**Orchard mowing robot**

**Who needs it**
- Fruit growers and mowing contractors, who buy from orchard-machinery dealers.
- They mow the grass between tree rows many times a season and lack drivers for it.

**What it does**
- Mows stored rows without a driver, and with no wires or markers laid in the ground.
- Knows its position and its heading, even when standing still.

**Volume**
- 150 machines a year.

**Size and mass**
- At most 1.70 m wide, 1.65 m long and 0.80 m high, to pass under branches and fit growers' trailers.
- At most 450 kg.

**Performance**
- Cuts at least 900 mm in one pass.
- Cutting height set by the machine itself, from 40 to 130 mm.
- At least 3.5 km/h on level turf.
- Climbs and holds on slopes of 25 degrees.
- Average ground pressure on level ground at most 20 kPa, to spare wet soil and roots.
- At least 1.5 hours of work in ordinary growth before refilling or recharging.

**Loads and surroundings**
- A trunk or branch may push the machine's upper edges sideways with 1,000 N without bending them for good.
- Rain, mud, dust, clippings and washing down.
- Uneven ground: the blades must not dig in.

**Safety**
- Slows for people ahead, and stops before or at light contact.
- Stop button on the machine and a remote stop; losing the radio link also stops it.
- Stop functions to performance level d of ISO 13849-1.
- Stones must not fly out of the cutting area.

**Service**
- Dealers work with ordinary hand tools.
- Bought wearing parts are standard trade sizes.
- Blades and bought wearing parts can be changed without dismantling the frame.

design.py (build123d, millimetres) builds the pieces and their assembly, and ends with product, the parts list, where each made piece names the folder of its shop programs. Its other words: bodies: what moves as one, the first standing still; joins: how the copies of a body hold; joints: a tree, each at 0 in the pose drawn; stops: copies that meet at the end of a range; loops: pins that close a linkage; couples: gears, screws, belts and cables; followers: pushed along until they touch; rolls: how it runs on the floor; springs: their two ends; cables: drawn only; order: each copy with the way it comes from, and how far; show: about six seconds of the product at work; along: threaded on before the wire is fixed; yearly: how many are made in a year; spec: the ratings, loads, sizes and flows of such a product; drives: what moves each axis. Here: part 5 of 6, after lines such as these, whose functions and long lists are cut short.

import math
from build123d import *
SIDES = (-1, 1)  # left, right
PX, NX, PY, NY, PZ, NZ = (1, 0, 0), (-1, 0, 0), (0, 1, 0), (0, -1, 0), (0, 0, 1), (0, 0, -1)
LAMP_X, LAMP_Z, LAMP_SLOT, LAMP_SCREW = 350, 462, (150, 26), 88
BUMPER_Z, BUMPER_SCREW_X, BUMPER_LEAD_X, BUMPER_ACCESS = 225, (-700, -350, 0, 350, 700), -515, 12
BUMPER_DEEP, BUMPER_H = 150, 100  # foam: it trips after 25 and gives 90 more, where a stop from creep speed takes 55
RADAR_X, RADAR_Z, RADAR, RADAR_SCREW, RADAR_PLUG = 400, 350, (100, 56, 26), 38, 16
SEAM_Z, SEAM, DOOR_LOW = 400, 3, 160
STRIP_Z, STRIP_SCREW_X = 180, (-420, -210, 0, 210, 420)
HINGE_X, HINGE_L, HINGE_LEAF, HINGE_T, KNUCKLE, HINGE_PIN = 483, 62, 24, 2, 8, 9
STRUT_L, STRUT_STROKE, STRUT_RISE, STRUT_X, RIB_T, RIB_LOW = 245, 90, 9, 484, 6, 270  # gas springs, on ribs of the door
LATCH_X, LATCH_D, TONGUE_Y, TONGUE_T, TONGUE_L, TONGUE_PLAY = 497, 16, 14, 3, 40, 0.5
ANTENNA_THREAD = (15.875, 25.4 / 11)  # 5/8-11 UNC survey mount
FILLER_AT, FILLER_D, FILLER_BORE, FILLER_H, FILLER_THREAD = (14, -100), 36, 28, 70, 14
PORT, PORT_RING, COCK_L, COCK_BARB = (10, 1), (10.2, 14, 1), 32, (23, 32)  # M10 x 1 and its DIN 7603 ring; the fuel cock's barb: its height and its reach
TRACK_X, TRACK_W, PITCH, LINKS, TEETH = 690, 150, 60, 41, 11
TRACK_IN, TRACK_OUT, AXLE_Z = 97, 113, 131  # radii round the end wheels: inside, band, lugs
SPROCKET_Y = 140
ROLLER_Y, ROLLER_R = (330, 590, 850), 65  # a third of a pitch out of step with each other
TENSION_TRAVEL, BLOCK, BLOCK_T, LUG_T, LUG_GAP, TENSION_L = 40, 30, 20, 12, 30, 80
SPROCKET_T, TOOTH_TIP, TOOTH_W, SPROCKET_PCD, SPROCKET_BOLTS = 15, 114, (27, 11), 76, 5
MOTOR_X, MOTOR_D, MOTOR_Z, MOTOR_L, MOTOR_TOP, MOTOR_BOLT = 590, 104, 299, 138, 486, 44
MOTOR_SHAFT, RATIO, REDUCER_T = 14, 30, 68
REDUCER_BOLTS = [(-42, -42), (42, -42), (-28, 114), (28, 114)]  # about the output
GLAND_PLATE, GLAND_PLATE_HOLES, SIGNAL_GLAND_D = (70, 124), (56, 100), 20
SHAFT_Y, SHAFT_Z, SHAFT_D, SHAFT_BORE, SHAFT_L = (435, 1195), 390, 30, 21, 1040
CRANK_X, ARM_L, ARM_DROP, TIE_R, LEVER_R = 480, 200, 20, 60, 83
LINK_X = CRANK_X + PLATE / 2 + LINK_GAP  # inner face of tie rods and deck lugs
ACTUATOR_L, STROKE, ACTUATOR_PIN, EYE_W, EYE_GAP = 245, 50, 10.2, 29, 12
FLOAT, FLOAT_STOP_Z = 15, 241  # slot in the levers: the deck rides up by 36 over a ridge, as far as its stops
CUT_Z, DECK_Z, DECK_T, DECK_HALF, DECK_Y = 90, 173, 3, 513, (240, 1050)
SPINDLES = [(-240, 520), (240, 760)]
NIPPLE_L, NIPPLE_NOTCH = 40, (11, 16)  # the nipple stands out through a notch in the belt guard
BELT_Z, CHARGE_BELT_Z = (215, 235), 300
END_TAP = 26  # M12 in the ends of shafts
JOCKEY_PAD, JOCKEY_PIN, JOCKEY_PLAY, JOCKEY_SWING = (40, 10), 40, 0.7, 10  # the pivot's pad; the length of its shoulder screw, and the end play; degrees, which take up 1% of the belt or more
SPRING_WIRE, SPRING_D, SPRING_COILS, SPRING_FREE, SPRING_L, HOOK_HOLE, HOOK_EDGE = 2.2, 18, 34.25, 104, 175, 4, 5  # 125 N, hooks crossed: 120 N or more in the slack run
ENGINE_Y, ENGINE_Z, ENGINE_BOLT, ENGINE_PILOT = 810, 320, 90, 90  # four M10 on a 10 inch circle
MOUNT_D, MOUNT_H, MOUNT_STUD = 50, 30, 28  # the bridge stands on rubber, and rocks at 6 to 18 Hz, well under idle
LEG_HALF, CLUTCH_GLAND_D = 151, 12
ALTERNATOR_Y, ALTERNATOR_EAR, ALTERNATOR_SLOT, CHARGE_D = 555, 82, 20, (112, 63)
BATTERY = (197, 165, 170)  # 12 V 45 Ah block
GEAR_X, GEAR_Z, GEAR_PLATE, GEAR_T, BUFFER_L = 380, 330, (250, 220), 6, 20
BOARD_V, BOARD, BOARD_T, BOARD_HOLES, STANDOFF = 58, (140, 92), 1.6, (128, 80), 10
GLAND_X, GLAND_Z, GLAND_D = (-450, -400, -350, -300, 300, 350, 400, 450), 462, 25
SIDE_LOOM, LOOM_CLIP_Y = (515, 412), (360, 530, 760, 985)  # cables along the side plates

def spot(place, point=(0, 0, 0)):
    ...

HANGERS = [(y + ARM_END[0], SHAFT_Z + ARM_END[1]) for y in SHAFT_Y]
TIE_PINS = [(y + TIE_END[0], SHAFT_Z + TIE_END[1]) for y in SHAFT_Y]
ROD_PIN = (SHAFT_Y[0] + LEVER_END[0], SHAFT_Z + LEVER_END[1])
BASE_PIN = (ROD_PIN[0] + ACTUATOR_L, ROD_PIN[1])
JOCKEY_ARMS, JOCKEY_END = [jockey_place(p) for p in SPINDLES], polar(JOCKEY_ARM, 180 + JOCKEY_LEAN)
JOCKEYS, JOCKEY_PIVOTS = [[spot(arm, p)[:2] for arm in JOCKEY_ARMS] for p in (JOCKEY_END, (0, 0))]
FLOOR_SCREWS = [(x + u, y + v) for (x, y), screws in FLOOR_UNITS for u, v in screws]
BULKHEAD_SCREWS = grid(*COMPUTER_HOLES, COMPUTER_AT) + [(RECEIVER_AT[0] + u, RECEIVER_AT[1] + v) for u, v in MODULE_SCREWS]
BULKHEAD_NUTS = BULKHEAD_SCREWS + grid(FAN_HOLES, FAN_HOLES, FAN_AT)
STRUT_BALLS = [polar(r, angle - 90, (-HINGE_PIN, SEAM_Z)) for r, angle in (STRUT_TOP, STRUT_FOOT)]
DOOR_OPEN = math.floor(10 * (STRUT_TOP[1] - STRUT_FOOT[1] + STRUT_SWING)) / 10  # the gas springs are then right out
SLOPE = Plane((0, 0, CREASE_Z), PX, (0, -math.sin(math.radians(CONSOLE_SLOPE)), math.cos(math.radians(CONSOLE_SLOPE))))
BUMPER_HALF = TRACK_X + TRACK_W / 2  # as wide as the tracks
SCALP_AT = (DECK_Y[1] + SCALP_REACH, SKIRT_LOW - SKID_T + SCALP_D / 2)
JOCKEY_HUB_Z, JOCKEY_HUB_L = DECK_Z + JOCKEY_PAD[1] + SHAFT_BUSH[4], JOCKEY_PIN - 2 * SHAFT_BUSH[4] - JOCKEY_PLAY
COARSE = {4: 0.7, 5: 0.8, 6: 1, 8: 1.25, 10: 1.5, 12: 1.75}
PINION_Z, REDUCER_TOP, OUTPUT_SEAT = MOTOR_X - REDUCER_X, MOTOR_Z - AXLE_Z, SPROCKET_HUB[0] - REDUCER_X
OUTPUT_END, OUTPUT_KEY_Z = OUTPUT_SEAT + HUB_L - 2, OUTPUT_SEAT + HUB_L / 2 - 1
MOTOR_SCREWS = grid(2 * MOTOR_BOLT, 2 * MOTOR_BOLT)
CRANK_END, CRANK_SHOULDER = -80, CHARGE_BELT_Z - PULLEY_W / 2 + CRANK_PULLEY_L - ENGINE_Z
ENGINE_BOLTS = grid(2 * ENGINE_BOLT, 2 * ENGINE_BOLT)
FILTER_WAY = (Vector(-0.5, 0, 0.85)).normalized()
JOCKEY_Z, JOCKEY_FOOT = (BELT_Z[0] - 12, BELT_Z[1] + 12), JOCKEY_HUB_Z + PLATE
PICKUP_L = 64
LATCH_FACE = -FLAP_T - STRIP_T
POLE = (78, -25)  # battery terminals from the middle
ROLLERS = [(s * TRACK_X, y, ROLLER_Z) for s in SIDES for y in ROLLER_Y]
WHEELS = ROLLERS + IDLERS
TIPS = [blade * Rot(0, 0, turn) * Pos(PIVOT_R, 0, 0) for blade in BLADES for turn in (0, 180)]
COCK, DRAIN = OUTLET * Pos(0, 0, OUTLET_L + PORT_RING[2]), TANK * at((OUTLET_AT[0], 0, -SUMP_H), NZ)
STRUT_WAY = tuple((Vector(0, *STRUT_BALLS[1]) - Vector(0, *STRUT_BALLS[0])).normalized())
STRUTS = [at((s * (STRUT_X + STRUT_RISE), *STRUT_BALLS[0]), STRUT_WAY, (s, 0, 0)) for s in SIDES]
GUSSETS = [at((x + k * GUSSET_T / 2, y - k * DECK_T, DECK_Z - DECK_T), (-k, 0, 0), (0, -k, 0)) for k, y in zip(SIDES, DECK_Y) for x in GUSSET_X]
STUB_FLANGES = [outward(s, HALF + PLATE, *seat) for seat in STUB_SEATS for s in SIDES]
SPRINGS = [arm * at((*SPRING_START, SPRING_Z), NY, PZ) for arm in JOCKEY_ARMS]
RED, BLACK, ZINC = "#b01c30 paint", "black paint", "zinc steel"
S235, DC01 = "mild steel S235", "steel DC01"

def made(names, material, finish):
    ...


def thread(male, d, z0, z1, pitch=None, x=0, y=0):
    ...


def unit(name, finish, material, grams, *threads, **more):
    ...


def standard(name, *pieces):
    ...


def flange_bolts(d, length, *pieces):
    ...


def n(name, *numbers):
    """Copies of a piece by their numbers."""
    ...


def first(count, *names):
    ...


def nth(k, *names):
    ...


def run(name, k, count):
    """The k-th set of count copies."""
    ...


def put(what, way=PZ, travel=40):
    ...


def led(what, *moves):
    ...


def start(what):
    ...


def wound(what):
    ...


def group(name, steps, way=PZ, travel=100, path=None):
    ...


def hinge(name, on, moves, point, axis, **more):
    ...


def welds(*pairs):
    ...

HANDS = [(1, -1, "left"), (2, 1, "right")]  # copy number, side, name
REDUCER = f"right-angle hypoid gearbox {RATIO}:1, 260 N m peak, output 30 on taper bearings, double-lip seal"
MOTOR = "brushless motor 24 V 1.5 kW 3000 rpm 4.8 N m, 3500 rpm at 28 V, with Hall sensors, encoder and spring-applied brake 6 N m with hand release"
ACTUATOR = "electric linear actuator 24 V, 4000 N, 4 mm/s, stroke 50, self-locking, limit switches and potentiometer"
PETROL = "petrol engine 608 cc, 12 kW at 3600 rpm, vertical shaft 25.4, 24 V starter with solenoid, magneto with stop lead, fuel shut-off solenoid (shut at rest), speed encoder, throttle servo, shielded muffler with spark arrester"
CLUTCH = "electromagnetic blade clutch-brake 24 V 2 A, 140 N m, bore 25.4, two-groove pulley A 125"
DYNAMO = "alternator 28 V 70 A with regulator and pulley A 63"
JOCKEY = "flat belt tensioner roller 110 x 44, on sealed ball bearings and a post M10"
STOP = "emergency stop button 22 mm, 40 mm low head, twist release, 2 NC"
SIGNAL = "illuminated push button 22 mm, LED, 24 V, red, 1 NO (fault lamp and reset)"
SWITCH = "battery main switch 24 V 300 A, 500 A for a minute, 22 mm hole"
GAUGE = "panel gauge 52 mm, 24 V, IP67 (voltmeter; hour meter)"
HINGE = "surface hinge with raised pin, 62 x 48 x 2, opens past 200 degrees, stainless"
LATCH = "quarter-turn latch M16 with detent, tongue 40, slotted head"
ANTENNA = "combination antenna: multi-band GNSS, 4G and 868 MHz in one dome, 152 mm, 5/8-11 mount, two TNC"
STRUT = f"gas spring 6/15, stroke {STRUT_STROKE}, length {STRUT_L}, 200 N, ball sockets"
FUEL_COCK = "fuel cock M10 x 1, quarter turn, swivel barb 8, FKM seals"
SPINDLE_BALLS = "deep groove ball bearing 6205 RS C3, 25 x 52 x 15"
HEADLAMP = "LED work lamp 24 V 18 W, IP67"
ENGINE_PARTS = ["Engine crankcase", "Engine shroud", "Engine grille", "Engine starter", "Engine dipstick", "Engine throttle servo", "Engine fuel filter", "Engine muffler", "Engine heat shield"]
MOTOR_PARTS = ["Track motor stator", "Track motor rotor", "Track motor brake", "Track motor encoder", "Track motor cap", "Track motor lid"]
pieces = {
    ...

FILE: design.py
    **made(["Deck pan", "Spindle pad", "Inspection plate", "Deck tube", "Rear deck lug", "Front deck lug", "Engine bridge", "Bridge cheek", "Clutch stop", "Lift shaft", "Antenna mast", "Mast nut bar", "Antenna arm", "Filler neck", "Tank outlet",
            "Tank sump", "Dip pipe", "Deck skid", "Rear lip bar", "Front lip bar", "Lip gusset", "Scalp fork", "Jockey pad", "Jockey hub", "Jockey arm", "Spring lug", "Battery clamp"], S235, BLACK),
    **made(["Rear bell crank", "Front bell crank", "Tie rod"], "structural steel S355", BLACK),
    **made(["Belt guard", "Tank trough", "Tank top", "Tank baffle"], DC01, BLACK),
    **made(["Gland plate"], DC01, ZINC),
    **made(["Jockey spring"], "spring steel", ZINC),
    **made(["Flap strip"], S235, "#7c7a5c zinc plating"),
    **made(["Curtain strip", "Clamp post", "Tension block", "Grass shield", "Wheel spacer", "Bearing spacer", "Dirt cup", "Cup spacer"], S235, ZINC),
    **made(["Wheel axle", "Sprocket hub"], "steel C45", ZINC),
    **made(["Pivot stub", "Stub flange"], "structural steel S355", ZINC),
    **made(["Spindle shaft"], "alloy steel 42CrMo4", "blackened steel"),
    **made(["Sprocket", "Blade bar", "Blade tip"], "wear steel 450 HB", BLACK),
    **made(["Track roller", "Idler wheel", "Spindle housing", "Spindle pulley", "Crank pulley"], "cast iron", "dark grey paint"),
    **made(["Debris flap", "Deck curtain"], "rubber EPDM", "#55565a rubber"),
    **made(["Driver plate"], "aluminium 5052-H32", "aluminium"),
    **made(["Vehicle board"], "FR4", "green"),
    "Reducer case": unit(REDUCER, "#33362f paint", "aluminium A356", 4300, *[thread(False, 10, 0, 22, x=u, y=v) for u, v in REDUCER_BOLTS],
                         *[{"male": False, "d": 6, "pitch": 1, "from": [u, REDUCER_TOP, PINION_Z + v], "to": [u, REDUCER_TOP - 12, PINION_Z + v]} for u, v in MOTOR_SCREWS]),
    "Reducer output shaft": unit(REDUCER, "steel", "case-hardening steel 16MnCr5", 2300, thread(False, 12, OUTPUT_END, OUTPUT_END - END_TAP)),
    "Reducer pinion": unit(REDUCER, "steel", "case-hardening steel 16MnCr5", 520),
    "Track motor stator": unit(MOTOR, BLACK, "steel", 4300),
    "Track motor rotor": unit(MOTOR, "steel", "steel", 1900),
    "Track motor brake": unit(MOTOR, ZINC, "steel", 850),
    "Track motor encoder": unit(MOTOR, "black plastic", "pa6", 40),
    "Track motor cap": unit(MOTOR, BLACK, "aluminium", 130),
    "Track motor lid": unit(MOTOR, "#6c6e6a paint", "aluminium", 120),
    "Rubber track": unit("rubber track 150 x 60 x 41, steel cores and cords", "black rubber", "rubber", 13500, flexible=True),
    "Lift actuator housing": unit(ACTUATOR, "aluminium", "aluminium and zinc", 760),
    "Lift actuator motor": unit(ACTUATOR, BLACK, "steel", 525),
    "Lift actuator rod": unit(ACTUATOR, "chrome", "stainless steel", 400),
    "Engine crankcase": unit(PETROL, "#77787a paint", "aluminium A380", 19500, *[thread(False, 10, 0, 20, x=x, y=y) for x, y in ENGINE_BOLTS]),
    "Engine crankshaft": unit(PETROL, "#4a4a4c paint", "steel", 11000, thread(False, 11.11, CRANK_END, CRANK_END + 32, 1.27)),
    "Engine shroud": unit(PETROL, "#3e3a3c plastic", "PA6-GF30", 1900),
    "Engine grille": unit(PETROL, "#5c5858 plastic", "PA6-GF30", 300),
    "Engine starter": unit(PETROL, BLACK, "steel", 2400),
    "Engine dipstick": unit(PETROL, "#b89a48 plastic", "PA6", 110),
    "Engine throttle servo": unit(PETROL, "aluminium", "aluminium", 160),
    "Engine fuel filter": unit(PETROL, "#d8d4cc plastic", "PA6", 50),
    "Engine muffler": unit(PETROL, "#2c2826 paint", "steel", 2200),
    "Engine heat shield": unit(PETROL, ZINC, "steel", 130),
    "Engine mount": unit("rubber buffer mount 50 x 30 M10, two studs 28 mm", "black rubber", "rubber CR", 164, thread(True, 10, 0, -MOUNT_STUD), thread(True, 10, MOUNT_H, MOUNT_H + MOUNT_STUD)),
    "Scalp wheel": unit("anti-scalp wheel for mower decks, 75 x 44, bore 12", "black plastic", "pa6", 150),
    "Clutch pulley": unit(CLUTCH, ZINC, "steel", 2900),
    "Clutch field": unit(CLUTCH, BLACK, "steel", 1400),
    "Alternator case": unit(DYNAMO, "aluminium", "aluminium A380", 3300),
    "Alternator pulley": unit(DYNAMO, ZINC, "steel", 2100),
    "Jockey post": unit(JOCKEY, ZINC, "steel", 190, thread(False, 10, JOCKEY_FOOT, JOCKEY_FOOT + 22)),
    "Jockey roller": unit(JOCKEY, ZINC, "steel", 620),
    "Left blade belt": unit("wrapped V-belt A45 with aramid cords, for back idlers, 13 x 8, inside length 1143", "black rubber", "rubber CR", 125, flexible=True),
    "Right blade belt": unit("wrapped V-belt A35 with aramid cords, for back idlers, 13 x 8, inside length 890", "black rubber", "rubber CR", 98, flexible=True),
    "Alternator belt": unit("cogged V-belt AX, 13 x 8, inside length 760", "black rubber", "rubber CR", 82, flexible=True),
    "Stall sensor": unit("inductive sensor M12, 24 V, PNP, 4 mm", "nickel", "brass", 35, thread(True, 12, 2, PICKUP_L - 2, 1)),
    "Battery": unit("sealed lead-acid battery 12 V 45 Ah, with terminal boots", "dark grey plastic", "ABS", 13500,
                    *[thread(False, 6, BATTERY[2] + 8, BATTERY[2] - 2, x=s * POLE[0], y=POLE[1]) for s in SIDES]),
    "Battery fuse": unit("double battery terminal fuse 58 V, 250 A and 80 A, with boots", "red plastic", "PBT-GF30", 95),
    "Cleat pad": unit("self-adhesive EPDM foam strip 18 x 6, length 80, with a slip film", "black rubber", "EPDM foam", 2),
    "Battery pad": unit("self-adhesive EPDM foam strip 25 x 8, length 380", "black rubber", "EPDM foam", 12),
    "Motor driver": unit("brushless motor driver 24 V, 80 A, 160 A peak, CAN, encoder input, brake output, safe inputs for forward, reverse and full speed, safely limited speed", "black anodised aluminium", "aluminium", 750),
    "Lift controller": unit("two-channel reversing controller for brushed motors 24 V 10 A, fused, CAN, potentiometer inputs", "black plastic", "aluminium", 160),
    "Supply converter": unit("isolated DC converter 24 V to 12 V 5 A, potted", "aluminium", "aluminium", 190),
    "Navigation computer": unit("navigation computer 12 V 15 W: dual-antenna RTK receiver, inertial unit, mobile and remote-control links, CAN", "dark grey paint", "aluminium", 900),
    "Main contactor": unit("sealed contactor 350 A with mirror contact, coil 24 V 0.3 A", "black plastic", "PBT-GF30", 450),
    "Fuse box": unit("covered fuse box 32 V with two bars: 150 A starter and 10 A controls; 2 x 125 A drivers and 25 A lift", "black plastic", "PBT-GF30", 340),
    "Safety controller": unit("safety controller 24 V 3 W, PL d, IP65: eight two-channel inputs, CANopen Safety, force-guided relay outputs 6 A, monitored reset", "#d8b020 plastic", "pa6", 260),
    "Door interlock": unit("coded two-channel safety switch 24 V, non-contact, range 15, IP67", "#d8b020 plastic", "pa6", 35),
    "Interlock actuator": unit("coded actuator for the non-contact safety switch", "#d8b020 plastic", "pa6", 14),
    "Tilt switch": unit("two-axis safety tilt switch 24 V, two channels, opens at 40 degrees, IP67", "black plastic", "pa6", 45),
    "Stop receiver": unit("safety radio receiver 868 MHz, 24 V 2 W, PL d: two-channel outputs for stop and hold-to-run, which open when the link is lost", "#d8b020 plastic", "pa6", 140),
    "Minus busbar": unit("covered busbar 350 A, four studs M8", "black plastic", "PBT-GF30", 210),
    "Box fan": unit("axial fan 80 x 80 x 25, 24 V 2.4 W, 64 m3/h", "black plastic", "PBT-GF30", 74),
    "Fan guard": unit("finger guard with filter mat, for an 80 mm fan", "black plastic", "pa6", 18),
    "Emergency stop body": unit(STOP, "#7a1420 plastic", "pa6", 14, thread(True, 22, -0.5, -16, 1.5)),
    "Emergency stop head": unit(STOP, "#7a1420 plastic", "pa6", 14),
    "Emergency stop contacts": unit(STOP, "grey plastic", "pa6", 28),
    "Signal lamp body": unit(SIGNAL, "red plastic", "pa6", 14, thread(True, 22, -0.5, -28, 1.5)),
    "Signal lamp lens": unit(SIGNAL, "red plastic", "pc", 4),
    "Status display": unit("sunlight-readable status display 24 V 2 W, CAN, IP67, 22 mm mount", "#dcdedb plastic", "ASA", 120, thread(True, 22, -0.5, -20, 1.5)),
    "Panel nut": unit("panel ring nut M22 x 1.5", "black plastic", "pa6", 4, thread(False, 22, 0, 6, 1.5)),
    "Main switch body": unit(SWITCH, "black plastic", "PA6-GF30", 170, thread(True, 22, 0, 9, 1.5)),
    "Main switch knob": unit(SWITCH, "#3a3032 plastic", "PA6-GF30", 20, thread(False, 22, 0, 11, 1.5)),
    "Gauge case": unit(GAUGE, "#3a3032 plastic", "ASA", 80, thread(True, 52, -0.5, -24, 2)),
    "Gauge dial": unit(GAUGE, "#d8d2cc plastic", "pc", 6),
    "Gauge nut": unit("instrument ring nut M52 x 2", "black plastic", "pa6", 8, thread(False, 52, 0, 8, 2)),
    "Hinge fixed leaf": unit(HINGE, "stainless steel", "stainless steel 304", 40),
    "Hinge moving leaf": unit(HINGE, "stainless steel", "stainless steel 304", 28),
    "Latch housing": unit(LATCH, "chrome", "zinc", 26, thread(True, LATCH_D, LATCH_FACE, TONGUE_Y - 1, 1)),
    "Latch spindle": unit(LATCH, "chrome", "zinc", 18),
    "Latch tongue": unit(LATCH, ZINC, "steel", 15),
    "Latch nut": unit(LATCH, ZINC, "steel", 5, thread(False, LATCH_D, 0, 4, 1)),
    "Antenna base": unit(ANTENNA, "black plastic", "aluminium", 280, thread(False, ANTENNA_THREAD[0], 0, 18, ANTENNA_THREAD[1])),
    "Antenna dome": unit(ANTENNA, "white plastic", "ASA", 130),
    "Antenna bolt, thread lock": unit("hex bolt 5/8-11 UNC x 3/4, zinc plated", "blackened steel", "steel", 66, thread(True, ANTENNA_THREAD[0], 0, -19, ANTENNA_THREAD[1])),
    "Fuel cap": unit("unvented fuel cap M36 x 1.5 with NBR seal", "black plastic", "pa6", 22, thread(False, FILLER_D, -FILLER_THREAD, 0, 1.5)),
    "Tank breather": unit("roll-over tank vent valve, push-in 19, with a float that shuts under fuel or overturned, and a filter cap", "black plastic", "acetal (POM)", 12),
    "Breather grommet": unit("fuel tank grommet for a 26 hole, bore 19, NBR", "black rubber", "rubber NBR", 3),
    "Headlamp": unit(HEADLAMP, BLACK, "aluminium", 330, *[thread(False, 5, 0, 14, x=s * LAMP_SCREW) for s in SIDES]),
    "Headlamp lens": unit(HEADLAMP, "clear", "pc", 30),
    "Bumper safety edge": unit(f"pressure-sensitive foam safety bumper {BUMPER_H} x {BUMPER_DEEP} x {2 * BUMPER_HALF:g}, four-wire, on its rail", "black rubber", "PU foam", 3000, *[thread(False, 6, 0, 14, x=x) for x in BUMPER_SCREW_X]),
    "Radar sensor": unit("safety radar 24 V 2 W, 60 GHz, range 4 m, field 100 degrees, two zones, PL d, CANopen Safety, IP67", "black plastic", "PBT-GF30", 170, *[thread(False, 5, 0, 14, x=s * RADAR_SCREW) for s in SIDES]),
    "Gas spring tube": unit(STRUT, BLACK, S235, 66),
    "Gas spring rod": unit(STRUT, "chrome", "steel C45", 34),
    "Gas spring stud": unit(STRUT, ZINC, ZINC, 6, thread(True, 6, 0, -8)),
    "Fuel cock body": unit(FUEL_COCK, "nickel", "brass", 45, thread(True, PORT[0], -1, -9, PORT[1])),
    "Fuel cock swivel": unit(FUEL_COCK, "nickel", "brass", 28),
    "Fuel cock lever": unit(FUEL_COCK, "black plastic", "brass", 22),
    "Drain plug": unit("screw plug DIN908 M10x1, steel, hexagon socket 5", ZINC, S235, 7.3, thread(True, PORT[0], -1, -8, PORT[1])),
    **{name: unit("flat sealing ring DIN 7603 10 x 14 x 1, copper, for M10", "copper", "copper, annealed", 0.64) for name in ("Drain ring", "Cock ring")},
    "Skirt seal": unit("self-adhesive EPDM foam strip 18 x 3, length 200, with a slip film", "black rubber", "EPDM foam", 2),
    "Door side seal": unit("self-adhesive EPDM foam strip 10 x 6, length 1450", "black rubber", "EPDM foam", 14),
    "Door seal": unit("self-adhesive EPDM foam strip 10 x 6, length 1052", "black rubber", "EPDM foam", 10),
    "Clutch gland": unit("cable gland M12 x 1.5, cable 3 to 6.5 mm, nylon, IP68", "black plastic", "pa6", 4, thread(True, CLUTCH_GLAND_D, 0, -9, 1.5)),
    "Clutch gland nut": unit("gland locknut M12 x 1.5, nylon", "black plastic", "pa6", 1, thread(False, CLUTCH_GLAND_D, 0, 5, 1.5)),
    "Hose clip": unit("mini hose clip 12 to 14, band 9, stainless", "stainless steel", "stainless steel 304", 6),
    "Edge clip": unit("edge clip for 3 to 6 mm plate, with cable tie 4.8", "black plastic", "pa6", 3, flexible=True),
    "Cable tie": unit("cable tie 4.8 x 200, nylon, 220 N", "black plastic", "pa6", 1, flexible=True),
    "Cable gland": unit("cable gland M25 x 1.5, cable 9 to 17 mm, nylon, IP68, with a slit sealing insert for its one to three cables", "black plastic", "pa6", 17, thread(True, GLAND_D, 0, -9, 1.5)),
    "Gland nut": unit("gland locknut M25 x 1.5, nylon", "black plastic", "pa6", 3, thread(False, GLAND_D, 0, 5, 1.5)),
    "Signal gland": unit("cable gland M20 x 1.5, cable 6 to 13 mm, nylon, IP68", "black plastic", "pa6", 11, thread(True, SIGNAL_GLAND_D, 0, -9, 1.5)),
    "Signal gland nut": unit("gland locknut M20 x 1.5, nylon", "black plastic", "pa6", 2, thread(False, SIGNAL_GLAND_D, 0, 5, 1.5)),
    "Blanking plug": unit("blanking plug M25 x 1.5, nylon", "black plastic", "pa6", 6, thread(True, GLAND_D, 0, -9, 1.5)),
    "Lead grommet": unit("slit grommet for a 12 hole and a 4 lead, EPDM", "black rubber", "rubber EPDM", 1),
    "Rubber mount": unit("rubber buffer mount 20 x 20 M6, stud 18 mm and tapped hole", "black rubber", "rubber NR", 22, thread(True, 6, 0, -18), thread(False, 6, BUFFER_L, BUFFER_L - 9)),
    "Board standoff": unit("male-female hexagon standoff M4 x 10 + 8, 7 across flats, steel", ZINC, "steel", 3.3, thread(True, 4, 0, -8), thread(False, 4, STANDOFF, STANDOFF - 8)),
    "Grease nipple": unit(f"extended grease nipple M6, straight, {NIPPLE_L} long, head DIN 71412 A", ZINC, ZINC, 11, thread(True, 6, -5.5, 0)),
    **{name: unit("flanged sintered bush 16 x 22 x 16, flange 28 x 3", "bronze", "sintered bronze", 23.6) for name in ("Shaft bush", "Jockey bush")},
    "Pivot shim": unit("pack of shim washers 16.2 x 28 x 0.5, none to ten", ZINC, "steel", 8),
    "Spindle bearing outer ring": unit(SPINDLE_BALLS, "steel", "bearing steel 100Cr6", 88),
    "Spindle bearing inner ring": unit(SPINDLE_BALLS, "steel", "bearing steel 100Cr6", 41),
    "Scalp screw": unit("shoulder screw 12 x 50, M10, ISO 7379, 12.9", "blackened steel", "alloy steel 12.9", 67, thread(True, 10, 0, -16)),
    "Jockey pivot screw, thread lock": unit("shoulder screw 16 x 40, M12, ISO 7379, 12.9", "blackened steel", "alloy steel 12.9", 113, thread(True, 12, 0, -18)),
    "Link bush": unit("sintered bronze bush 12 x 16 x 8", "bronze", "sintered bronze", 4.8),
    "Link screw": unit("shoulder screw 12 x 10, M10, ISO 7379, 12.9", "blackened steel", "alloy steel 12.9", 31, thread(True, 10, 0, -16)),
    "Actuator screw": unit("shoulder screw 10 x 30, M8, ISO 7379, 12.9", "blackened steel", "alloy steel 12.9", 33, thread(True, 8, 0, -13)),
    "Skirt screw, thread lock": unit("low-head shoulder screw 8 x 6, M6, zinc plated", ZINC, "steel, class 8.8", 8, thread(True, 6, 0, -9)),
    "Tip bolt": unit("mower blade shoulder bolt M12 x 25, shoulder 18 x 6, class 10.9", "blackened steel", "steel, class 10.9", 80, thread(True, 12, 0, -25)),

    "Crank bolt, thread lock": unit("hex bolt 7/16-20 UNF x 2 1/4, grade 8, fully threaded", ZINC, "steel", 54, thread(True, 11.11, -2.5, -57.15, 1.27)),
    "Sprocket key": unit("parallel key DIN6885 A 8 x 7 x 40, steel C45", "bright steel", "steel C45", 16.8),
    "Pulley key": unit("parallel key DIN6885 A 8 x 7 x 32, steel C45", "bright steel", "steel C45", 13.3),
    "Crank key": unit("parallel key 1/4 x 1/4 x 2 1/2 inch, steel C45", "bright steel", "steel C45", 19.5),
    **{name: unit("large or penny washer ISO7093 M12, 37 x 3, zinc steel", ZINC, "mild steel", 22.2) for name in ("Hub washer", "Pulley washer", "Blade washer")},
    **flange_bolts(6, 12, "Guard bolt, thread lock", "Inspection bolt, thread lock", "Hood bolt, thread lock", "Console bolt, thread lock", "Tank bolt, thread lock", "Fuse bolt"),
    **flange_bolts(6, 16, "Mast bolt, thread lock"),
    **flange_bolts(8, 20, "Pivot bolt, thread lock"),
    **flange_bolts(8, 25, "Sprocket bolt, thread lock"),
    **flange_bolts(8, 30, "Alternator bolt"),
    **flange_bolts(10, 20, "Housing bolt, thread lock", "Jockey bolt, thread lock", "Engine bolt, thread lock"),
    **flange_bolts(10, 30, "Reducer bolt, thread lock"),
    **flange_bolts(12, 25, "Hub bolt, thread lock", "Pulley bolt, thread lock", "Blade bolt, thread lock"),
    **flange_bolts(12, 110, "Roller bolt"),
    **flange_bolts(12, 150, "Idler bolt"),
    # The 6204 have contact seals on both sides, the 6205 on the side away from the grease nipple
    **standard("BEARING 6204", "Wheel bearing outer ring", "Wheel bearing inner ring"),
    **standard(f"ISO4017 M10x{TENSION_L}", "Tension screw"),
    **standard("ISO4032 M10", "Tension lock nut"),
    **standard("ISO4035 M10", "Link lock nut"),
    **standard("ISO4035 M12x1", "Sensor nut"),
    **standard("ISO10511 M4", "Stud nut"),
    **standard("ISO7040 M5", "Hinge nut"),
    **standard("ISO7040 M6", "Curtain nut", "Strip nut", "Mount nut"),
    **standard("ISO7040 M8", "Actuator nut", "Alternator nut", "Clamp nut"),
    **standard("ISO7040 M10", "Bridge nut", "Scalp nut"),
    **standard("ISO7040 M12", "Tip nut", "Axle nut"),
    **standard("ISO4762 M4x8", "Board screw, thread lock", "Gland plate screw, thread lock"),
    **standard("ISO4762 M4x10", "Driver screw, thread lock", "Computer screw, thread lock", "Floor screw, thread lock"),
    **standard("ISO4762 M6x20", "Motor screw, thread lock"),
    **standard("ISO4762 M6x12", "Bumper screw, thread lock"),
    **standard("ISO4762 M8x190", "Clamp bolt"),
    **standard("ISO7380 M5x12", "Hinge screw", "Headlamp screw, thread lock", "Radar screw, thread lock"),
    **standard("ISO7380 M5x16", "Header screw, thread lock"),
    **standard("ISO7380 M6x10", "Mount screw, thread lock"),
    **standard("ISO7380 M6x20", "Curtain screw", "Strip screw"),
    **standard("ISO4762 M4x35", "Fan screw, thread lock"),
    **standard("STUD M4x12", "Door stud"),
    **standard("CLINCH M4", "Tray clinch nut"),
    **standard("CLINCH M6", "Deck clinch nut", "Console clinch nut", "Bridge clinch nut"),
}
pieces["Tension lug"]["threads"] = [{"male": False, "d": 10, "pitch": COARSE[10], "from": [0, -LUG_T / 2, BLOCK_T / 2 + 2], "to": [0, LUG_T / 2, BLOCK_T / 2 + 2]}]

WHEEL_NAMES = [f"{hand} roller {k}" for _, _, hand in HANDS for k in range(1, len(ROLLER_Y) + 1)] + [f"{hand} idler" for _, _, hand in HANDS]
WHEEL_COPIES = first(len(ROLLERS), "Track roller") + first(2, "Idler wheel")
bodies = {
    "frame": ["Box tray-1"],
    "deck": nth(1, "Deck pan", "Inspection plate", "Scalp fork", "Scalp screw", "Scalp nut", "Engine bridge", "Clutch gland", "Clutch gland nut", "Clutch stop", *ENGINE_PARTS, "Clutch field", "Alternator case", "Alternator hood", "Left blade belt", "Right blade belt", "Alternator belt")
    + ["Rear lip bar-1"] + first(2, "Front lip bar", "Spindle pad", "Bridge cheek", "Cable tie") + first(len(GUSSETS), "Lip gusset") + n("Hose clip", 2, 3) + first(4, "Bridge clinch nut")
    + first(2, "Deck tube", "Rear deck lug", "Front deck lug", "Spindle housing", "Grease nipple", "Jockey pad", "Jockey pivot screw, thread lock", "Spring lug", "Jockey spring", "Belt guard", "Stall sensor", "Alternator bolt", "Alternator nut")
    + first(4, "Link screw", "Link lock nut", "Spindle bearing outer ring", "Guard bolt, thread lock", "Inspection bolt, thread lock", "Sensor nut", "Deck skid", "Engine mount", "Engine bolt, thread lock", "Hood bolt, thread lock")
    + first(8, "Housing bolt, thread lock", "Deck clinch nut", "Bridge nut"),
    "scalp wheel": ["Scalp wheel-1"],
    "fuel cock": ["Fuel cock lever-1"],
    "rear lift shaft": ["Lift shaft-1"] + first(2, "Rear bell crank", "Shaft bush") + n("Link bush", 1, 2, 5, 6),
    "front lift shaft": ["Lift shaft-2"] + first(2, "Front bell crank") + n("Shaft bush", 3, 4) + n("Link bush", 3, 4, 7, 8),
    "crankshaft": nth(1, "Engine crankshaft", "Crank key", "Crank pulley", "Clutch pulley", "Crank bolt, thread lock"),
    "alternator rotor": ["Alternator pulley-1"],
    "door": nth(1, "Rear door", "Door side seal", "Debris flap", "Flap strip", "Interlock actuator") + first(5, "Strip screw", "Strip nut") + first(4, "Hinge screw", "Hinge nut") + first(2, "Hinge moving leaf", "Latch housing", "Latch nut", "Door rib", "Gas spring stud", "Door stud", "Stud nut"),
    **{name: [wheel] + run("Wheel bearing outer ring", k, 2) for k, (name, wheel) in enumerate(zip(WHEEL_NAMES, WHEEL_COPIES), 1)},
    **{f"blade tip {k}": n("Blade tip", k) for k in range(1, 5)},
}
joints = [
    hinge("rear lift shaft", "frame", "rear lift shaft", (0, SHAFT_Y[0], SHAFT_Z), PX),
    hinge("front lift shaft", "frame", "front lift shaft", (0, SHAFT_Y[1], SHAFT_Z), PX),
    hinge("deck hanger", "rear lift shaft", "deck", (0, *HANGERS[0]), PX),
    hinge("engine", "deck", "crankshaft", (0, ENGINE_Y, ENGINE_Z), NZ),
    hinge("alternator", "deck", "alternator rotor", (0, ALTERNATOR_Y, ENGINE_Z), NZ),
    hinge("scalp wheel", "deck", "scalp wheel", (0, *SCALP_AT), NX),
    hinge("fuel cock", "frame", "fuel cock", spot(COCK), PY, range=[0, 90], holds_by=nth(1, "Fuel cock body", "Fuel cock lever")),
    # The gas springs hold the door up with 16 N m, against 9 of its weight (13 on a slope of 30 degrees); shut, they press it on its seal.
    hinge("door", "frame", "door", (0, -HINGE_PIN, SEAM_Z), NX, range=[0, DOOR_OPEN], after={"left latch": 90, "right latch": 90}, holds_by=nth(1, "Gas spring tube", "Gas spring rod")),
    *[hinge(name, "frame", name, point, NX) for name, point in zip(WHEEL_NAMES, WHEELS)],
]
loops = [{"between": ["deck", "front lift shaft"], "at": [0, *HANGERS[1]], "axis": list(PX)}]
couples = [{"follows": "alternator", "drive": "engine", "between": ["Alternator pulley-1", "Crank pulley-1"], "belt": "Alternator belt-1"}]
drives = [{"joint": "engine", "by": ["Engine crankcase-1", "Engine crankshaft-1"], "rated": 32, "peak": 40, "speed": 3600 * 6},
          {"joint": "left lift", "by": nth(1, "Lift actuator housing", "Lift actuator rod"), "rated": 4000, "peak": 4000, "speed": 4, "brake": True}]
stops = [{"joint": "door", "at": DOOR_OPEN, "between": nth(1, "Gas spring tube", "Gas spring rod")}]
followers, springs = [], []
for k, s, hand in HANDS:
    bodies.update({
        f"{hand} sprocket": nth(k, "Reducer output shaft", "Sprocket key", "Sprocket hub", "Sprocket", "Hub washer", "Hub bolt, thread lock") + run("Sprocket bolt, thread lock", k, SPROCKET_BOLTS),
        f"{hand} motor rotor": nth(k, "Track motor rotor", "Reducer pinion"),
        f"{hand} tie rod": n("Tie rod", k) + n("Link screw", k + 4, k + 6) + n("Link lock nut", k + 4, k + 6),
        f"{hand} actuator": nth(k, "Lift actuator housing", "Lift actuator motor", "Actuator screw", "Actuator nut"),
        f"{hand} actuator rod": n("Lift actuator rod", k),
        f"{hand} lift pin": nth(k + 2, "Actuator screw", "Actuator nut"),
        f"{hand} blade": nth(k, "Spindle shaft", "Dirt cup", "Cup spacer", "Bearing spacer", "Pulley key", "Spindle pulley", "Pulley washer", "Pulley bolt, thread lock", "Blade bar", "Blade washer", "Blade bolt, thread lock")
        + run("Spindle bearing inner ring", k, 2) + run("Tip bolt", k, 2) + run("Tip nut", k, 2),
        f"{hand} jockey arm": nth(k, "Jockey hub", "Jockey arm", "Jockey post", "Jockey bolt, thread lock") + run("Jockey bush", k, 2),
        f"{hand} jockey": n("Jockey roller", k),
        f"{hand} strut": n("Gas spring tube", k),
        f"{hand} strut rod": n("Gas spring rod", k),
        f"{hand} latch": nth(k, "Latch spindle", "Latch tongue"),
    })
    joints += [
        hinge(f"{hand} track", "frame", f"{hand} sprocket", (s * TRACK_X, SPROCKET_Y, AXLE_Z), NX),
        hinge(f"{hand} motor", "frame", f"{hand} motor rotor", (s * MOTOR_X, SPROCKET_Y, MOTOR_Z), PZ),
        hinge(f"{hand} tie pin", "rear lift shaft", f"{hand} tie rod", (s * LINK_X, *TIE_PINS[0]), PX),
        hinge(f"{hand} actuator pin", "frame", f"{hand} actuator", (s * CRANK_X, *BASE_PIN), PX),
        {"name": f"{hand} lift", "type": "slide", "on": f"{hand} actuator", "moves": f"{hand} actuator rod", "at": [s * CRANK_X, *ROD_PIN], "axis": list(NY), "range": [-STROKE / 2, STROKE / 2],
         "holds_by": nth(k, "Lift actuator housing", "Lift actuator rod")},
        # The deck's weight keeps the actuator's pin at the end of the lever's slot, until the ground lifts the deck.
        {"name": f"{hand} float", "type": "turn-slide", "on": "rear lift shaft", "moves": f"{hand} lift pin", "at": [s * CRANK_X, *ROD_PIN], "axis": list(PY), "about": list(PX), "range": {"slide": [0, FLOAT]},
         "holds_by": "load"},
        hinge(f"{hand} spindle", "deck", f"{hand} blade", (*SPINDLES[k - 1], DECK_Z), NZ),
        hinge(f"{hand} jockey arm", "deck", f"{hand} jockey arm", (*JOCKEY_PIVOTS[k - 1], JOCKEY_HUB_Z), PZ, range=[-JOCKEY_SWING, JOCKEY_SWING]),
        hinge(f"{hand} strut", "door", f"{hand} strut", spot(STRUTS[k - 1]), PX),
        {"name": f"{hand} strut rod", "type": "slide", "on": f"{hand} strut", "moves": f"{hand} strut rod", "at": list(spot(STRUTS[k - 1])), "axis": list(STRUT_WAY)},
        hinge(f"{hand} jockey", f"{hand} jockey arm", f"{hand} jockey", (*JOCKEYS[k - 1], BELT_Z[k - 1]), NZ),
        hinge(f"{hand} latch", "door", f"{hand} latch", (s * LATCH_X, TONGUE_Y, STRIP_Z), (0, s, 0), range=[0, 90], holds_by=nth(k, "Latch housing", "Latch spindle")),
        *[hinge(f"blade tip {t}", f"{hand} blade", f"blade tip {t}", tuple((TIPS[t - 1] * Pos(0, 0, CUT_Z)).position), PZ, holds_by="load") for t in (2 * k - 1, 2 * k)],
    ]
    loops += [{"between": [f"{hand} tie rod", "front lift shaft"], "at": [s * LINK_X, *TIE_PINS[1]], "axis": list(PX)},
              {"between": [f"{hand} actuator rod", f"{hand} lift pin"], "at": [s * CRANK_X, *ROD_PIN], "axis": list(PX)},
              {"between": [f"{hand} strut rod", "frame"], "at": [s * (STRUT_X + STRUT_RISE), *STRUT_BALLS[1]], "axis": list(PX)}]
    belt = f"{hand.capitalize()} blade belt-1"
    followers += [{"joint": f"{hand} jockey arm", "between": [f"Jockey roller-{k}", belt], "toward": 1},
                  {"joint": f"{hand} float.slide", "between": [f"Actuator screw-{k + 2}", f"Rear bell crank-{k}"], "toward": -1}]
    springs += [{"copy": f"Jockey spring-{k}", "from": [f"{hand} jockey arm", list(spot(SPRINGS[k - 1]))], "to": ["deck", list(spot(SPRINGS[k - 1], (0, 0, SPRING_L)))]}]
    couples += [{"follows": f"{hand} motor", "drive": f"{hand} track", "ratio": s * RATIO, "between": nth(k, "Reducer pinion", "Reducer output shaft"), "unit": True},
                {"follows": f"{hand} spindle", "drive": "engine", "between": [f"Spindle pulley-{k}", "Clutch pulley-1"], "belt": belt},
                {"follows": f"{hand} jockey", "drive": "engine", "between": [f"Jockey roller-{k}", "Clutch pulley-1"], "belt": belt, "crossed": True},
                {"follows": f"{hand} idler", "drive": f"{hand} track", "between": nth(k, "Idler wheel", "Sprocket"), "belt": f"Rubber track-{k}"}]
    drives += [{"joint": f"{hand} track", "by": nth(k, "Track motor stator", "Track motor rotor"), "rated": 130, "peak": 260, "speed": 3000 * 6 / RATIO, "brake": True}]
    stops += [{"joint": f"{hand} float.slide", "at": end, "between": [f"Rear bell crank-{k}", f"Actuator screw-{k + 2}"]} for end in (0, FLOAT)]
    # Limit switches inside the actuator end its stroke, just short of these stops
    stops += [{"joint": f"{hand} lift", "at": end * STROKE / 2, "between": nth(k, "Lift actuator housing", "Lift actuator rod")} for end in SIDES]

joins = welds(("Deck pan-1", first(2, "Spindle pad", "Deck tube", "Rear deck lug", "Front deck lug", "Jockey pad", "Spring lug") + first(4, "Deck skid") + ["Scalp fork-1"]),
              ("Deck pan-1", ["Rear lip bar-1"] + first(2, "Front lip bar") + first(len(GUSSETS), "Lip gusset")), ("Scalp fork-1", first(2, "Front lip bar")),
              *[(f"Pivot stub-{k}", n("Stub flange", k)) for k in range(1, len(STUB_FLANGES) + 1)],
              ("Deck tube-1", first(2, "Rear deck lug")), ("Deck tube-2", first(2, "Front deck lug")),
              ("Lift shaft-1", first(2, "Rear bell crank")), ("Lift shaft-2", first(2, "Front bell crank")), ("Engine bridge-1", ["Clutch stop-1"] + first(2, "Bridge cheek")),
              ("Header tube-1", first(2, "Hinge nut bar", "Hinge pad")), ("Cross tube-2", ["Front hood-1"]), ("Rear door-1", first(2, "Door rib")), ("Tank trough-1", ["Tank sump-1"]), ("Tank outlet-1", ["Dip pipe-1"]),
              ("Tank top-1", nth(1, "Tank trough", "Filler neck", "Tank outlet") + first(2, "Tank baffle")), ("Rail-2", first(2, "Tank bearer")), ("Box tray-1", ["Floor beam-1"] + first(2, "Battery cleat", "Strut lug") + first(3, "Vent cowl")))
for k, s, hand in HANDS:
    inner, outer = n("Beam plate", k, k + 2)
    lugs = run("Tension lug", k, 2)[::s]
    joins += welds((f"Side plate-{k}", nth(1, "Box tray", "Floor beam", "Header tube", "Cross tube", "Front hood", "Bumper tube") + nth(k, "Outrigger", "Rail", "Rail cap", "Rail end", "Reducer pad", "Actuator stay") + run("Track carrier", k, 2) + n("Pivot pad", k, k + 2)),
                   (f"Rail-{k}", ["Cross tube-1", f"Rail cap-{k}"] + run("Track carrier", k, 2) + n("Pivot pad", k, k + 2)), (f"Outrigger-{k}", nth(k, "Rail end", "Rear post")), (f"Guard arch-{k}", nth(k, "Rear post", "Front post")),
                   (f"Front post-{k}", first(2, "Cross tube")), (inner, run("Track carrier", k, 2) + [f"Beam lid-{k}", lugs[0]]), (outer, run("Track carrier", k, 2) + [f"Beam lid-{k}", lugs[1]]),
                   (f"Actuator stay-{k}", n("Actuator tab", k)), (f"Antenna mast-{k}", nth(k, "Antenna arm", "Mast nut bar")), (f"Jockey hub-{k}", n("Jockey arm", k)),
                   (f"Carrier web-{k}", [f"Side plate-{k}", inner] + run("Track carrier", k, 2)))
    joins += [[clip, f"Side plate-{k}", "clamp"] for clip in run("Edge clip", k, len(LOOM_CLIP_Y))]  # the cable ties are captive in their slots
    joins += [[f"Spindle bearing outer ring-{2 * k}", f"Spindle housing-{k}", "press"]] + [[ring, f"Spindle shaft-{k}", "press"] for ring in run("Spindle bearing inner ring", k, 2)]
    joins += [[bush, f"Lift shaft-{k}", "press"] for bush in run("Shaft bush", k, 2)]  # sintered bushes are sold oversize for an H7 seat, and drawn at its size
    joins += [[bush, f"Jockey hub-{k}", "press"] for bush in run("Jockey bush", k, 2)] + [nth(k, "Cleat pad", "Battery cleat") + ["glue"]]
    joins += [[f"Door stud-{k}", "Rear door-1", "press"], [f"Skirt seal-{k}", "Console-1", "glue"]]
    joins += [nth(k, "Reducer pinion", "Track motor rotor") + ["press"]]  # a keyed transition fit, k6 in H7, pushed home by hand
    joins += [[bush, f"Rear bell crank-{k}", "press"] for bush in n("Link bush", k, k + 4)] + [[bush, f"Front bell crank-{k}", "press"] for bush in n("Link bush", k + 2, k + 6)]
for k, wheel in enumerate(WHEEL_COPIES, 1):
    joins += [[ring, wheel, "press"] for ring in run("Wheel bearing outer ring", k, 2)]
joins += [[nut, "Box tray-1", "press"] for nut in first(len(FLOOR_SCREWS + BULKHEAD_NUTS), "Tray clinch nut") + first(4, "Console clinch nut")] + [[nut, "Deck pan-1", "press"] for nut in first(8, "Deck clinch nut")]
joins += [[nut, "Engine bridge-1", "press"] for nut in first(4, "Bridge clinch nut")]
joins += [["Door seal-1", "Header tube-1", "glue"], ["Door side seal-1", "Rear door-1", "glue"], ["Battery pad-1", "Battery clamp-1", "glue"]]

# The frame is welded, then coated; so are deck, bridge, lift shafts, masts and tank, before anything is screwed or pressed on but their clinch nuts.
LIFTED = (0, 0, 450)
TRAY_NUTS = first(len(FLOOR_SCREWS + BULKHEAD_NUTS), "Tray clinch nut")
order = [start("Box tray-1"), put(TRAY_NUTS[:len(FLOOR_SCREWS)], NZ, 10), put(TRAY_NUTS[len(FLOOR_SCREWS):], PY, 10), put(first(4, "Console clinch nut"), NY, 10), put(first(2, "Battery cleat", "Strut lug")), put(first(3, "Vent cowl"), PY),
         put("Floor beam-1", NZ), *[put(f"Side plate-{k}", (s, 0, 0)) for k, s, _ in HANDS],
         *group("header", [start("Header tube-1"), put("Hinge nut bar-1", NX, 90), put("Hinge nut bar-2", PX, 90), put(first(2, "Hinge pad"), NY)], NY, 40),
         put("Cross tube-1", PX, 1300), put("Front hood-1", PY, 320), put("Bumper tube-1", PY)]
for k, s, hand in HANDS:
    out, into = (s, 0, 0), (-s, 0, 0)
    lugs = run("Tension lug", k, 2)[::s]
    order += [put(f"Rail-{k}", out, 90), put(f"Rail cap-{k}", NY), put(f"Reducer pad-{k}", out), put(run("Track carrier", k, 2), out, 90), put(f"Carrier web-{k}", out, 130),
              put(f"Outrigger-{k}", out), put(f"Rail end-{k}", PZ, 150), put(n("Pivot pad", k, k + 2), out),
              put(f"Beam plate-{k}", out, 100), put(f"Beam plate-{k + 2}", out), put(f"Beam lid-{k}"), put(lugs[0], into, 20), put(lugs[1], out),
              put(nth(k, "Rear post", "Front post"), out), put(f"Actuator stay-{k}", into), put(f"Actuator tab-{k}", into)]
order += [put("Cross tube-2"), put(first(2, "Guard arch")), put(first(2, "Tank bearer"))]

# Running gear.
for k, s, hand in HANDS:
    out, into = (s, 0, 0), (-s, 0, 0)
    gland_k = len(GLAND_X) + k
    order += [led("Cable gland-11" if s > 0 else "Blanking plug-1", (-s * 60, 0, 0), (0, -40, 0), LIFTED), put(f"Gland nut-{13 - k}", out, 12),
              put(nth(k, "Reducer case", "Reducer output shaft", "Reducer pinion"), out, 10), put(run("Reducer bolt, thread lock", k, 4), into),
              put(nth(k, *MOTOR_PARTS), PZ, 60), put(run("Motor screw, thread lock", k, 4), PZ, 30), put(f"Sprocket key-{k}", NY, 15)]
    order += group(f"{hand} gland plate", [start(f"Gland plate-{k}"), put(n("Cable gland", gland_k) + n("Signal gland", k), into, 15), put(n("Gland nut", gland_k) + n("Signal gland nut", k), out, 12)], path=[[-s * 60, 0, 0], list(LIFTED)])
    order += [put(run("Gland plate screw, thread lock", k, 4), into, 15)]
    order += group(f"{hand} sprocket", [start(f"Sprocket hub-{k}"), put(f"Sprocket-{k}", out), put(run("Sprocket bolt, thread lock", k, SPROCKET_BOLTS), out)], out, 70)
    order += [put(f"Hub washer-{k}", out), put(f"Hub bolt, thread lock-{k}", out)]
for k, (name, wheel) in enumerate(zip(WHEEL_NAMES, WHEEL_COPIES), 1):
    steps = [start(wheel), put(nth(2 * k - 1, "Wheel bearing outer ring", "Wheel bearing inner ring"), NX, 20), put(f"Wheel spacer-{k}", PX, 40),
             put(nth(2 * k, "Wheel bearing outer ring", "Wheel bearing inner ring"), PX, 20), put(f"Wheel axle-{k}", PX, 80), put(f"Grass shield-{2 * k - 1}", NX, 15), put(f"Grass shield-{2 * k}", PX, 15)]
    order += group(name, steps, NZ, 170)
order += [put(n("Tension block", k, k + 2), way, 15) for k, way in ((1, NX), (2, PX))]
for k, s, hand in HANDS:
    order += [put(run("Roller bolt", k, 3) + n("Idler bolt", k), (s, 0, 0), 160), put(run("Axle nut", k, 3) + n("Axle nut", 6 + k), (-s, 0, 0), 30)]
# Tracks and belts are endless: they are levered or rolled on, with the idlers set back and the jockeys held off
order += [wound("Rubber track-1"), wound("Rubber track-2"), put(first(4, "Tension lock nut"), NY, 15), put(first(4, "Tension screw"), NY, 60)]

# Electrics, lamps and bumper.
order += [put(nth(1, "Main contactor", "Fuse box", "Minus busbar", "Safety controller"), PZ, 320), put(nth(1, "Door interlock", "Tilt switch"), NY), put(first(8, "Floor screw, thread lock"), PZ, 20),
          led(run("Floor screw, thread lock", 3, 4), (0, 0, 15), (0, -60, 0))]
for k, s, hand in HANDS:
    steps = [start(f"Driver plate-{k}"), put(run("Rubber mount", k, 4), PY, 25), put(run("Mount nut", k, 4), NY, 20), put(f"Motor driver-{k}", NY)]
    if s < 0:
        steps += [put(nth(1, "Lift controller", "Supply converter"), NY), put(first(8, "Driver screw, thread lock"), NY, 15)]
    else:
        steps += [put(run("Driver screw, thread lock", 3, 4), NY, 15), put(first(6, "Board standoff"), NY, 15), put("Vehicle board-1", NY), put(first(6, "Board screw, thread lock"), NY, 15)]
    order += group(f"{hand} driver plate", steps, path=[[0, -8, 0], [0, 0, 300]])
order += [put(first(8, "Mount screw, thread lock"), PY, 15), put(nth(1, "Navigation computer", "Stop receiver", "Box fan"), PZ, 130), put("Fan guard-1", PZ, 130), put(first(len(BULKHEAD_SCREWS), "Computer screw, thread lock"), NY, 15), put(first(4, "Fan screw, thread lock"), NY, 40), put(first(8, "Cable gland"), PY, 15), put(first(8, "Gland nut"), NY, 15),
          *[put(nth(k, "Headlamp", "Headlamp lens"), PY) for k in (1, 2)], put(first(4, "Headlamp screw, thread lock"), NY, 15), put(first(2, "Radar sensor"), PY), put(first(4, "Radar screw, thread lock"), NY, 15),
          put("Bumper safety edge-1", PY), put(first(5, "Bumper screw, thread lock"), NY, 50), put("Lead grommet-1", NY, 10),
          put("Deck curtain-1", NZ, 320), led("Curtain strip-1", (0, -3, 0), (0, 0, -320)), put(first(5, "Curtain screw"), PY, 25), *[led(nut, (0, -12, 0), (0, 0, -320)) for nut in first(5, "Curtain nut")]]

# Lift shafts, tie rods and actuators.


def link_pins(s, rear, front, back):
    """Screws from inside and nuts from outside; those at the front come in under the hood."""
    return [led(f"{name}-{k}", (s * across, 0, 0), *under, LIFTED) for name, across in (("Link screw", -40), ("Link lock nut", 12)) for k, under in ((rear, []), (front, [(0, -back, 0)]))]


for k, crank, path in ((1, "Rear bell crank", [[0, 0, 250]]), (2, "Front bell crank", [[0, -60, 0], [0, 0, -500]])):
    steps = [start(f"Lift shaft-{k}")]
    for j, way in ((1, NX), (2, PX)):
        steps += [put(f"{crank}-{j}", way, 50)]
    for j, way in ((1, NX), (2, PX)):
        steps += [put(n("Link bush", 2 * k + j - 2, 2 * k + j + 2), way, 15), put(f"Shaft bush-{2 * k + j - 2}", way, 20)]
    order += group(f"lift shaft {k}", steps, path=path)
for k, s, hand in HANDS:
    out, into = (s, 0, 0), (-s, 0, 0)
    order += [put(f"Pivot shim-{k}", PZ, 60), led(f"Pivot shim-{k + 2}", (0, -50, 0), (0, 0, -450))]
    for j in (k, k + 2):
        order += group(f"pivot stub {j}", [start(f"Stub flange-{j}"), put(f"Pivot stub-{j}", out, 15)], out, 45) + [put(run("Pivot bolt, thread lock", j, 2), out, 25)]
    order += [put(nth(k, "Lift actuator housing", "Lift actuator motor", "Lift actuator rod"), NZ, 200),
              put(n("Actuator screw", k, k + 2), into, 50), put(n("Actuator nut", k, k + 2), out, 15),
              led(f"Tie rod-{k}", (0, 0, 40), (-s * 300, 0, 0), (0, -60, 0), LIFTED), *link_pins(s, k + 4, k + 6, 300)]

# The deck is built aside with its engine, and the frame is lowered over it.
steps = [start("Deck pan-1"), put(first(4, "Deck clinch nut"), NZ, 10), put(run("Deck clinch nut", 2, 4), PZ, 10), put(first(2, "Spindle pad"), NZ, 110), put(first(2, "Deck tube")), put(first(2, "Rear deck lug", "Front deck lug", "Jockey pad", "Spring lug")),
         put(first(len(GUSSETS), "Lip gusset"), NZ, 110), put("Scalp fork-1", PY), put("Rear lip bar-1", NY), put(first(2, "Front lip bar"), NZ), put(first(4, "Deck skid"), NZ),
         put("Scalp wheel-1", PY, 60), put("Scalp screw-1", PX, 70), put("Scalp nut-1", NX, 20),
         put(first(4, "Engine mount")), put(run("Bridge nut", 2, 4), NZ, 30)]
for k, s, hand in HANDS:
    bearing = [nth(j, "Spindle bearing outer ring", "Spindle bearing inner ring") for j in (2 * k - 1, 2 * k)]
    steps += group(f"{hand} spindle", [start(f"Spindle housing-{k}"), put(bearing[0], NZ, 20), put(f"Bearing spacer-{k}", PZ, 70), put(bearing[1], PZ, 20),
                                       put(f"Cup spacer-{k}", NZ, 20), put(f"Dirt cup-{k}", NZ, 20), put(f"Spindle shaft-{k}", NZ, 140)], PZ, 110)
    steps += [put(run("Housing bolt, thread lock", k, 4), NZ, 25), put(f"Grease nipple-{k}", (s, 0, 0), 10)]
    steps += [put(f"Pulley key-{k}", (PX, PY)[k - 1], 15), put(f"Spindle pulley-{k}", PZ, 60), put(f"Pulley washer-{k}"), put(f"Pulley bolt, thread lock-{k}")]
    steps += group(f"{hand} jockey", [start(f"Jockey hub-{k}"), put(f"Jockey arm-{k}", NZ, 15), put(f"Jockey bush-{2 * k - 1}", NZ, 20), put(f"Jockey bush-{2 * k}", PZ, 20),
                                      put(nth(k, "Jockey post", "Jockey roller")), put(f"Jockey bolt, thread lock-{k}", NZ, 25)], PZ, 80)
    steps += [put(f"Jockey pivot screw, thread lock-{k}", PZ, 65), led(f"Jockey spring-{k}", tuple(JOCKEY_ARMS[k - 1].x_axis.direction * -60), (0, 0, 100))]
    steps += group(f"{hand} blade", [start(f"Blade bar-{k}"), put(run("Blade tip", k, 2), NZ, 10), put(run("Tip bolt", k, 2), NZ), put(run("Tip nut", k, 2), PZ, 25)], NZ, 60)
    steps += [put(f"Blade washer-{k}", NZ), put(f"Blade bolt, thread lock-{k}", NZ)]
steps += group("power pack", [start("Engine bridge-1"), *[put(run("Bridge clinch nut", k, 2), (-s, 0, 0), 10) for k, s, _ in HANDS], put(first(2, "Bridge cheek"), NZ, 150),
                              put("Clutch stop-1", NY), put("Clutch gland-1", NX, 15), put("Clutch gland nut-1", PX, 10), put(nth(1, *ENGINE_PARTS, "Engine crankshaft"), PZ, 100), put(first(4, "Engine bolt, thread lock"), NZ, 25), put("Crank key-1", PX, 15),
                              put("Crank pulley-1", NZ, 90), put(nth(1, "Alternator case", "Alternator pulley"), PZ, 50), put(first(2, "Alternator bolt")), put(first(2, "Alternator nut"), NZ, 20),
                              wound("Alternator belt-1"), put(nth(1, "Clutch pulley", "Clutch field"), NZ, 70), put("Crank bolt, thread lock-1", NZ, 70)], PZ, 120)
steps += [put(n("Bridge nut", 1, 3), PZ, 300), *[led(f"Bridge nut-{2 * k}", (0, 0, 30), (0, 200, 0), LIFTED) for k in (1, 2)],
          wound("Left blade belt-1"), wound("Right blade belt-1"), put("Alternator hood-1", PZ, 210)]
for k, s, hand in HANDS:
    steps += group(f"{hand} belt guard", [start(f"Belt guard-{k}"), put(f"Stall sensor-{k}", PZ, 50), put(f"Sensor nut-{k}", PZ, 50), put(f"Sensor nut-{k + 2}", NZ, 50)], (s, 0, 0), 150)
    steps += [put(run("Guard bolt, thread lock", k, 2), PZ, 15), put(run("Hood bolt, thread lock", k, 2), (s, 0, 0), 15)]
steps += [put("Inspection plate-1", NZ, 120), put(first(4, "Inspection bolt, thread lock"), NZ, 15)]
order += group("deck", steps, NZ, 600)

# Hangers, antennas, tank, batteries, door and console.
for k, s, hand in HANDS:
    out, into = (s, 0, 0), (-s, 0, 0)
    order += link_pins(s, k, k + 2, 100)
    order += group(f"{hand} antenna", [start(f"Antenna mast-{k}"), put(f"Mast nut bar-{k}", NZ, 70), put(f"Antenna arm-{k}"), put(nth(k, "Antenna base", "Antenna dome")), put(f"Antenna bolt, thread lock-{k}", NZ, 25)], PZ, 80)
    order += [led(bolt, (-s * 140, 0, 0), LIFTED) for bolt in run("Mast bolt, thread lock", k, 2)]
steps = [start("Tank top-1"), put("Filler neck-1"), put("Tank outlet-1", PY), put(first(2, "Tank baffle"), NZ, 110), led("Dip pipe-1", (0, -8, 0), (0, 0, -60)), put("Tank trough-1", NZ, 140), put("Tank sump-1", NZ),
         put("Drain ring-1", NZ), put("Drain plug-1", NZ), put("Cock ring-1", PY), put(nth(1, "Fuel cock body", "Fuel cock swivel", "Fuel cock lever"), PY), put("Fuel cap-1"),
         put(first(2, "Breather grommet"), PZ, 10), put(first(2, "Tank breather"))]
order += group("tank", steps, PZ, 60) + [put(first(4, "Tank bolt, thread lock"), PZ, 15)]
order += [put(first(8, "Edge clip"), PZ, 30), *[{"put": [band], "in_place": "tied"} for band in first(2, "Cable tie")], led("Hose clip-1", (-25, 0, 0), LIFTED),
          *[led(f"Hose clip-{k + 1}", tuple(FILTER_WAY * s * 18), (30 - 30 * s, 0, 0), LIFTED) for k, s, _ in HANDS]]
# The batteries slide in through the door; their poles are wired from above, before the console goes on.
order += [put("Door seal-1", NY), put(first(2, "Cleat pad"), PZ, 320), put("Battery-1", NY, 230), put("Battery-2", NY, 230), put(first(2, "Clamp post"), NY, 90),
          *group("battery clamp", [start("Battery clamp-1"), put("Battery pad-1", NZ)], path=[[0, 0, 5], [0, -120, 0]]), put(first(2, "Clamp bolt"), NZ, 195), put(first(2, "Clamp nut"), PZ, 150),
          put("Battery fuse-1", PZ, 150), put("Fuse bolt-1", PZ, 150)]
steps = [start("Rear door-1"), put(first(2, "Door stud"), NY, 15), put(first(2, "Door rib"), PY), put("Door side seal-1", PY), put("Interlock actuator-1", PY), put(first(2, "Stud nut"), PY, 12),
         put("Debris flap-1", NY), put("Flap strip-1", NY), put(first(5, "Strip screw"), NY, 25), put(first(5, "Strip nut"), PY, 15)]
for k in (1, 2):
    steps += [put(nth(k, "Latch housing", "Latch spindle"), NY), put(f"Latch nut-{k}", PY, 20), put(nth(k, "Hinge fixed leaf", "Hinge moving leaf"), NY)]
steps += [put(first(4, "Hinge screw"), NY, 15), put(first(4, "Hinge nut"), PY, 12)]
order += group("door", steps, NY, 60) + [put(first(4, "Header screw, thread lock"), NY, 20)] + [led(f"Latch tongue-{k}", (0, TONGUE_T + 0.05, 0), (-s * 20, 0, 0), (0, 0, -250)) for k, s, _ in HANDS]
order += [led(nth(k, "Gas spring tube", "Gas spring rod") + n("Gas spring stud", k, k + 2), (s * 10, 0, 0), (0, 9, 0), (0, 0, 80), (0, -8, 0), LIFTED) for k, s, _ in HANDS]
ABOVE, BELOW = tuple(SLOPE.z_dir), tuple(-SLOPE.z_dir)
steps = [start("Console-1"), *[put(f"Skirt seal-{k}", (-s, 0, 0)) for k, s, _ in HANDS], put(nth(1, "Emergency stop body", "Emergency stop head"), ABOVE), put(nth(1, "Signal lamp body", "Signal lamp lens"), ABOVE, 50), put("Status display-1", ABOVE), put(first(3, "Panel nut"), BELOW, 50),
         put("Emergency stop contacts-1", BELOW), put("Main switch body-1", BELOW), put("Main switch knob-1", ABOVE), *[put(nth(k, "Gauge case", "Gauge dial"), ABOVE, 50) for k in (1, 2)], put(first(2, "Gauge nut"), BELOW, 45)]
order += group("console", steps, PZ, 130) + [put(first(4, "Console bolt, thread lock"), PY, 15)] + [put(f"Skirt screw, thread lock-{k}", (s, 0, 0), 15) for k, s, _ in HANDS]

# Supply rails
#   24 V battery: two 12 V 45 Ah blocks in series. From a 250 A fuse on the plus pole, 35 mm2 through the main switch to the fuse box's first bar.
#     The alternator (28 V 70 A) charges by 16 mm2 and an 80 A fuse of its own on that pole: the switch parts every load from both sources, and never the alternator from the battery.
#   24 V drives: from the first bar through the main contactor to the second. 125 A and 25 mm2 to each motor driver (80 A, 160 A for 10 s); 25 A and 4 mm2 to the lift controller (2 x 10 A).
#   24 V controls: 10 A fuse on the first bar, to the vehicle board (4 A, 7.5 A while starting) and from it to the safety controller.
#   24 V safe and 24 V cut: two outputs of the safety controller, each through two force-guided contacts in series, 3 A.
#   12 V 5 A: isolated converter, for the navigation computer and, through their coax, the antennas. 5 V: on the vehicle board.
# Safety controller
#   Inputs, each on two channels: stop button, bumper (four wires), door interlock, tilt switch, and the stop receiver's stop and hold-to-run. Also the contactor's mirror contact and the lit reset button.
#   The radars hang on its own CANopen Safety line, with their 24 V. To each driver it gives three safe inputs: forward, reverse and full speed; without the last, the driver holds creep speed by its encoder, or brakes.
#   Stop button, remote stop, lost link or tilt: safe, cut and both drivers' inputs drop. The contactor opens, the brakes set, the blades are braked, the magneto is earthed, the fuel is shut. It takes a reset, with the mirror contact shut.
#   Bumper or open door: cut, forward and reverse drop, and the robot waits for its operator.
#   Radars: with anything within 2.5 m ahead, or a radar silent, full speed drops: from 1.1 m/s (1.3 on the alternator's 28 V) to a creep of 0.5 m/s. At 0.8 m forward drops; from full speed it stands within 0.37 m.
#   Nothing senses behind, so it never backs up by itself: one track at a time gets reverse, at creep speed, for turning; both get it only while the remote's hold-to-run is pressed, 5 s after cut has dropped.
# Loads and sensors
#   Track motors: three 10 mm2 leads from their driver; Hall sensors, encoder and brake (24 V 0.6 A) by one 12-core cable from the same driver.
#   Lift actuators: motor, limit switches and potentiometer by one 5-core cable each from the lift controller.
#   Switched by the board, on 24 V safe: contactor coil and the board's ignition and start relays; on 24 V cut: blade clutch; on 24 V controls: headlamps and fan.
#     At rest the ignition relay earths the magneto, so the main switch stops the engine too. The start relay feeds the starter's solenoid, 2 A.
#     The carburettor's solenoid (0.3 A) is held open by 24 V safe, through the engine's plug: with that plug out, the engine stops.
#     The board's eight plugs latch, and no two are alike.
#   Board inputs: stall sensors, engine speed, the safe, cut and controls rails; output: throttle servo.
#   CAN with 24 V: board, right driver, left driver, lift controller, computer, display; the gauges take their 24 V from it.
#   Antennas: two coax each. One for the satellites, to the computer; the right dome's other one for the computer's mobile and remote-control links, the left dome's for the stop receiver.
#   Starter: 25 mm2 from a 150 A fuse on the first bar; it and the alternator return through the crankcase and its earth lead to the minus busbar.
# Leads end in lugs or plugs, and are bundled with ties inside the box; neither is drawn
PLUS, MINUS, LOOM = "red rubber", "black rubber", "dark grey rubber"


def cable(d, finish, *corners):
    """Straight legs with bends of 3.5 diameters. A body's name starts the corners that it carries; the span before it hangs slack."""
    runs, through = [("frame", [])], []
    for corner in corners:
        runs.append((corner, [])) if isinstance(corner, str) else runs[-1][1].append(Vector(corner))
    for body, points in [r for r in runs if r[1]]:
        ways = [(b - a).normalized() for a, b in zip(points, points[1:])]
        marks = [(points[0], ways[0])]
        for p, a, b in zip(points[1:], ways, ways[1:]):
            back = 3.5 * d * math.tan(math.radians(a.get_angle(b) / 2))
            marks += [(p - a * back, a), (p + b * back, b)]
        for p, way in marks + [(points[-1], ways[-1])]:
            if not through or (p - Vector(through[-1][1])).dot(way) > 1 or through[-1][0] != body or way.get_angle(Vector(through[-1][2])) > 1:
                through.append([body, [round(v, 1) for v in p], [round(v, 3) for v in way]])
    return {"d": d, "finish": finish, "through": through}
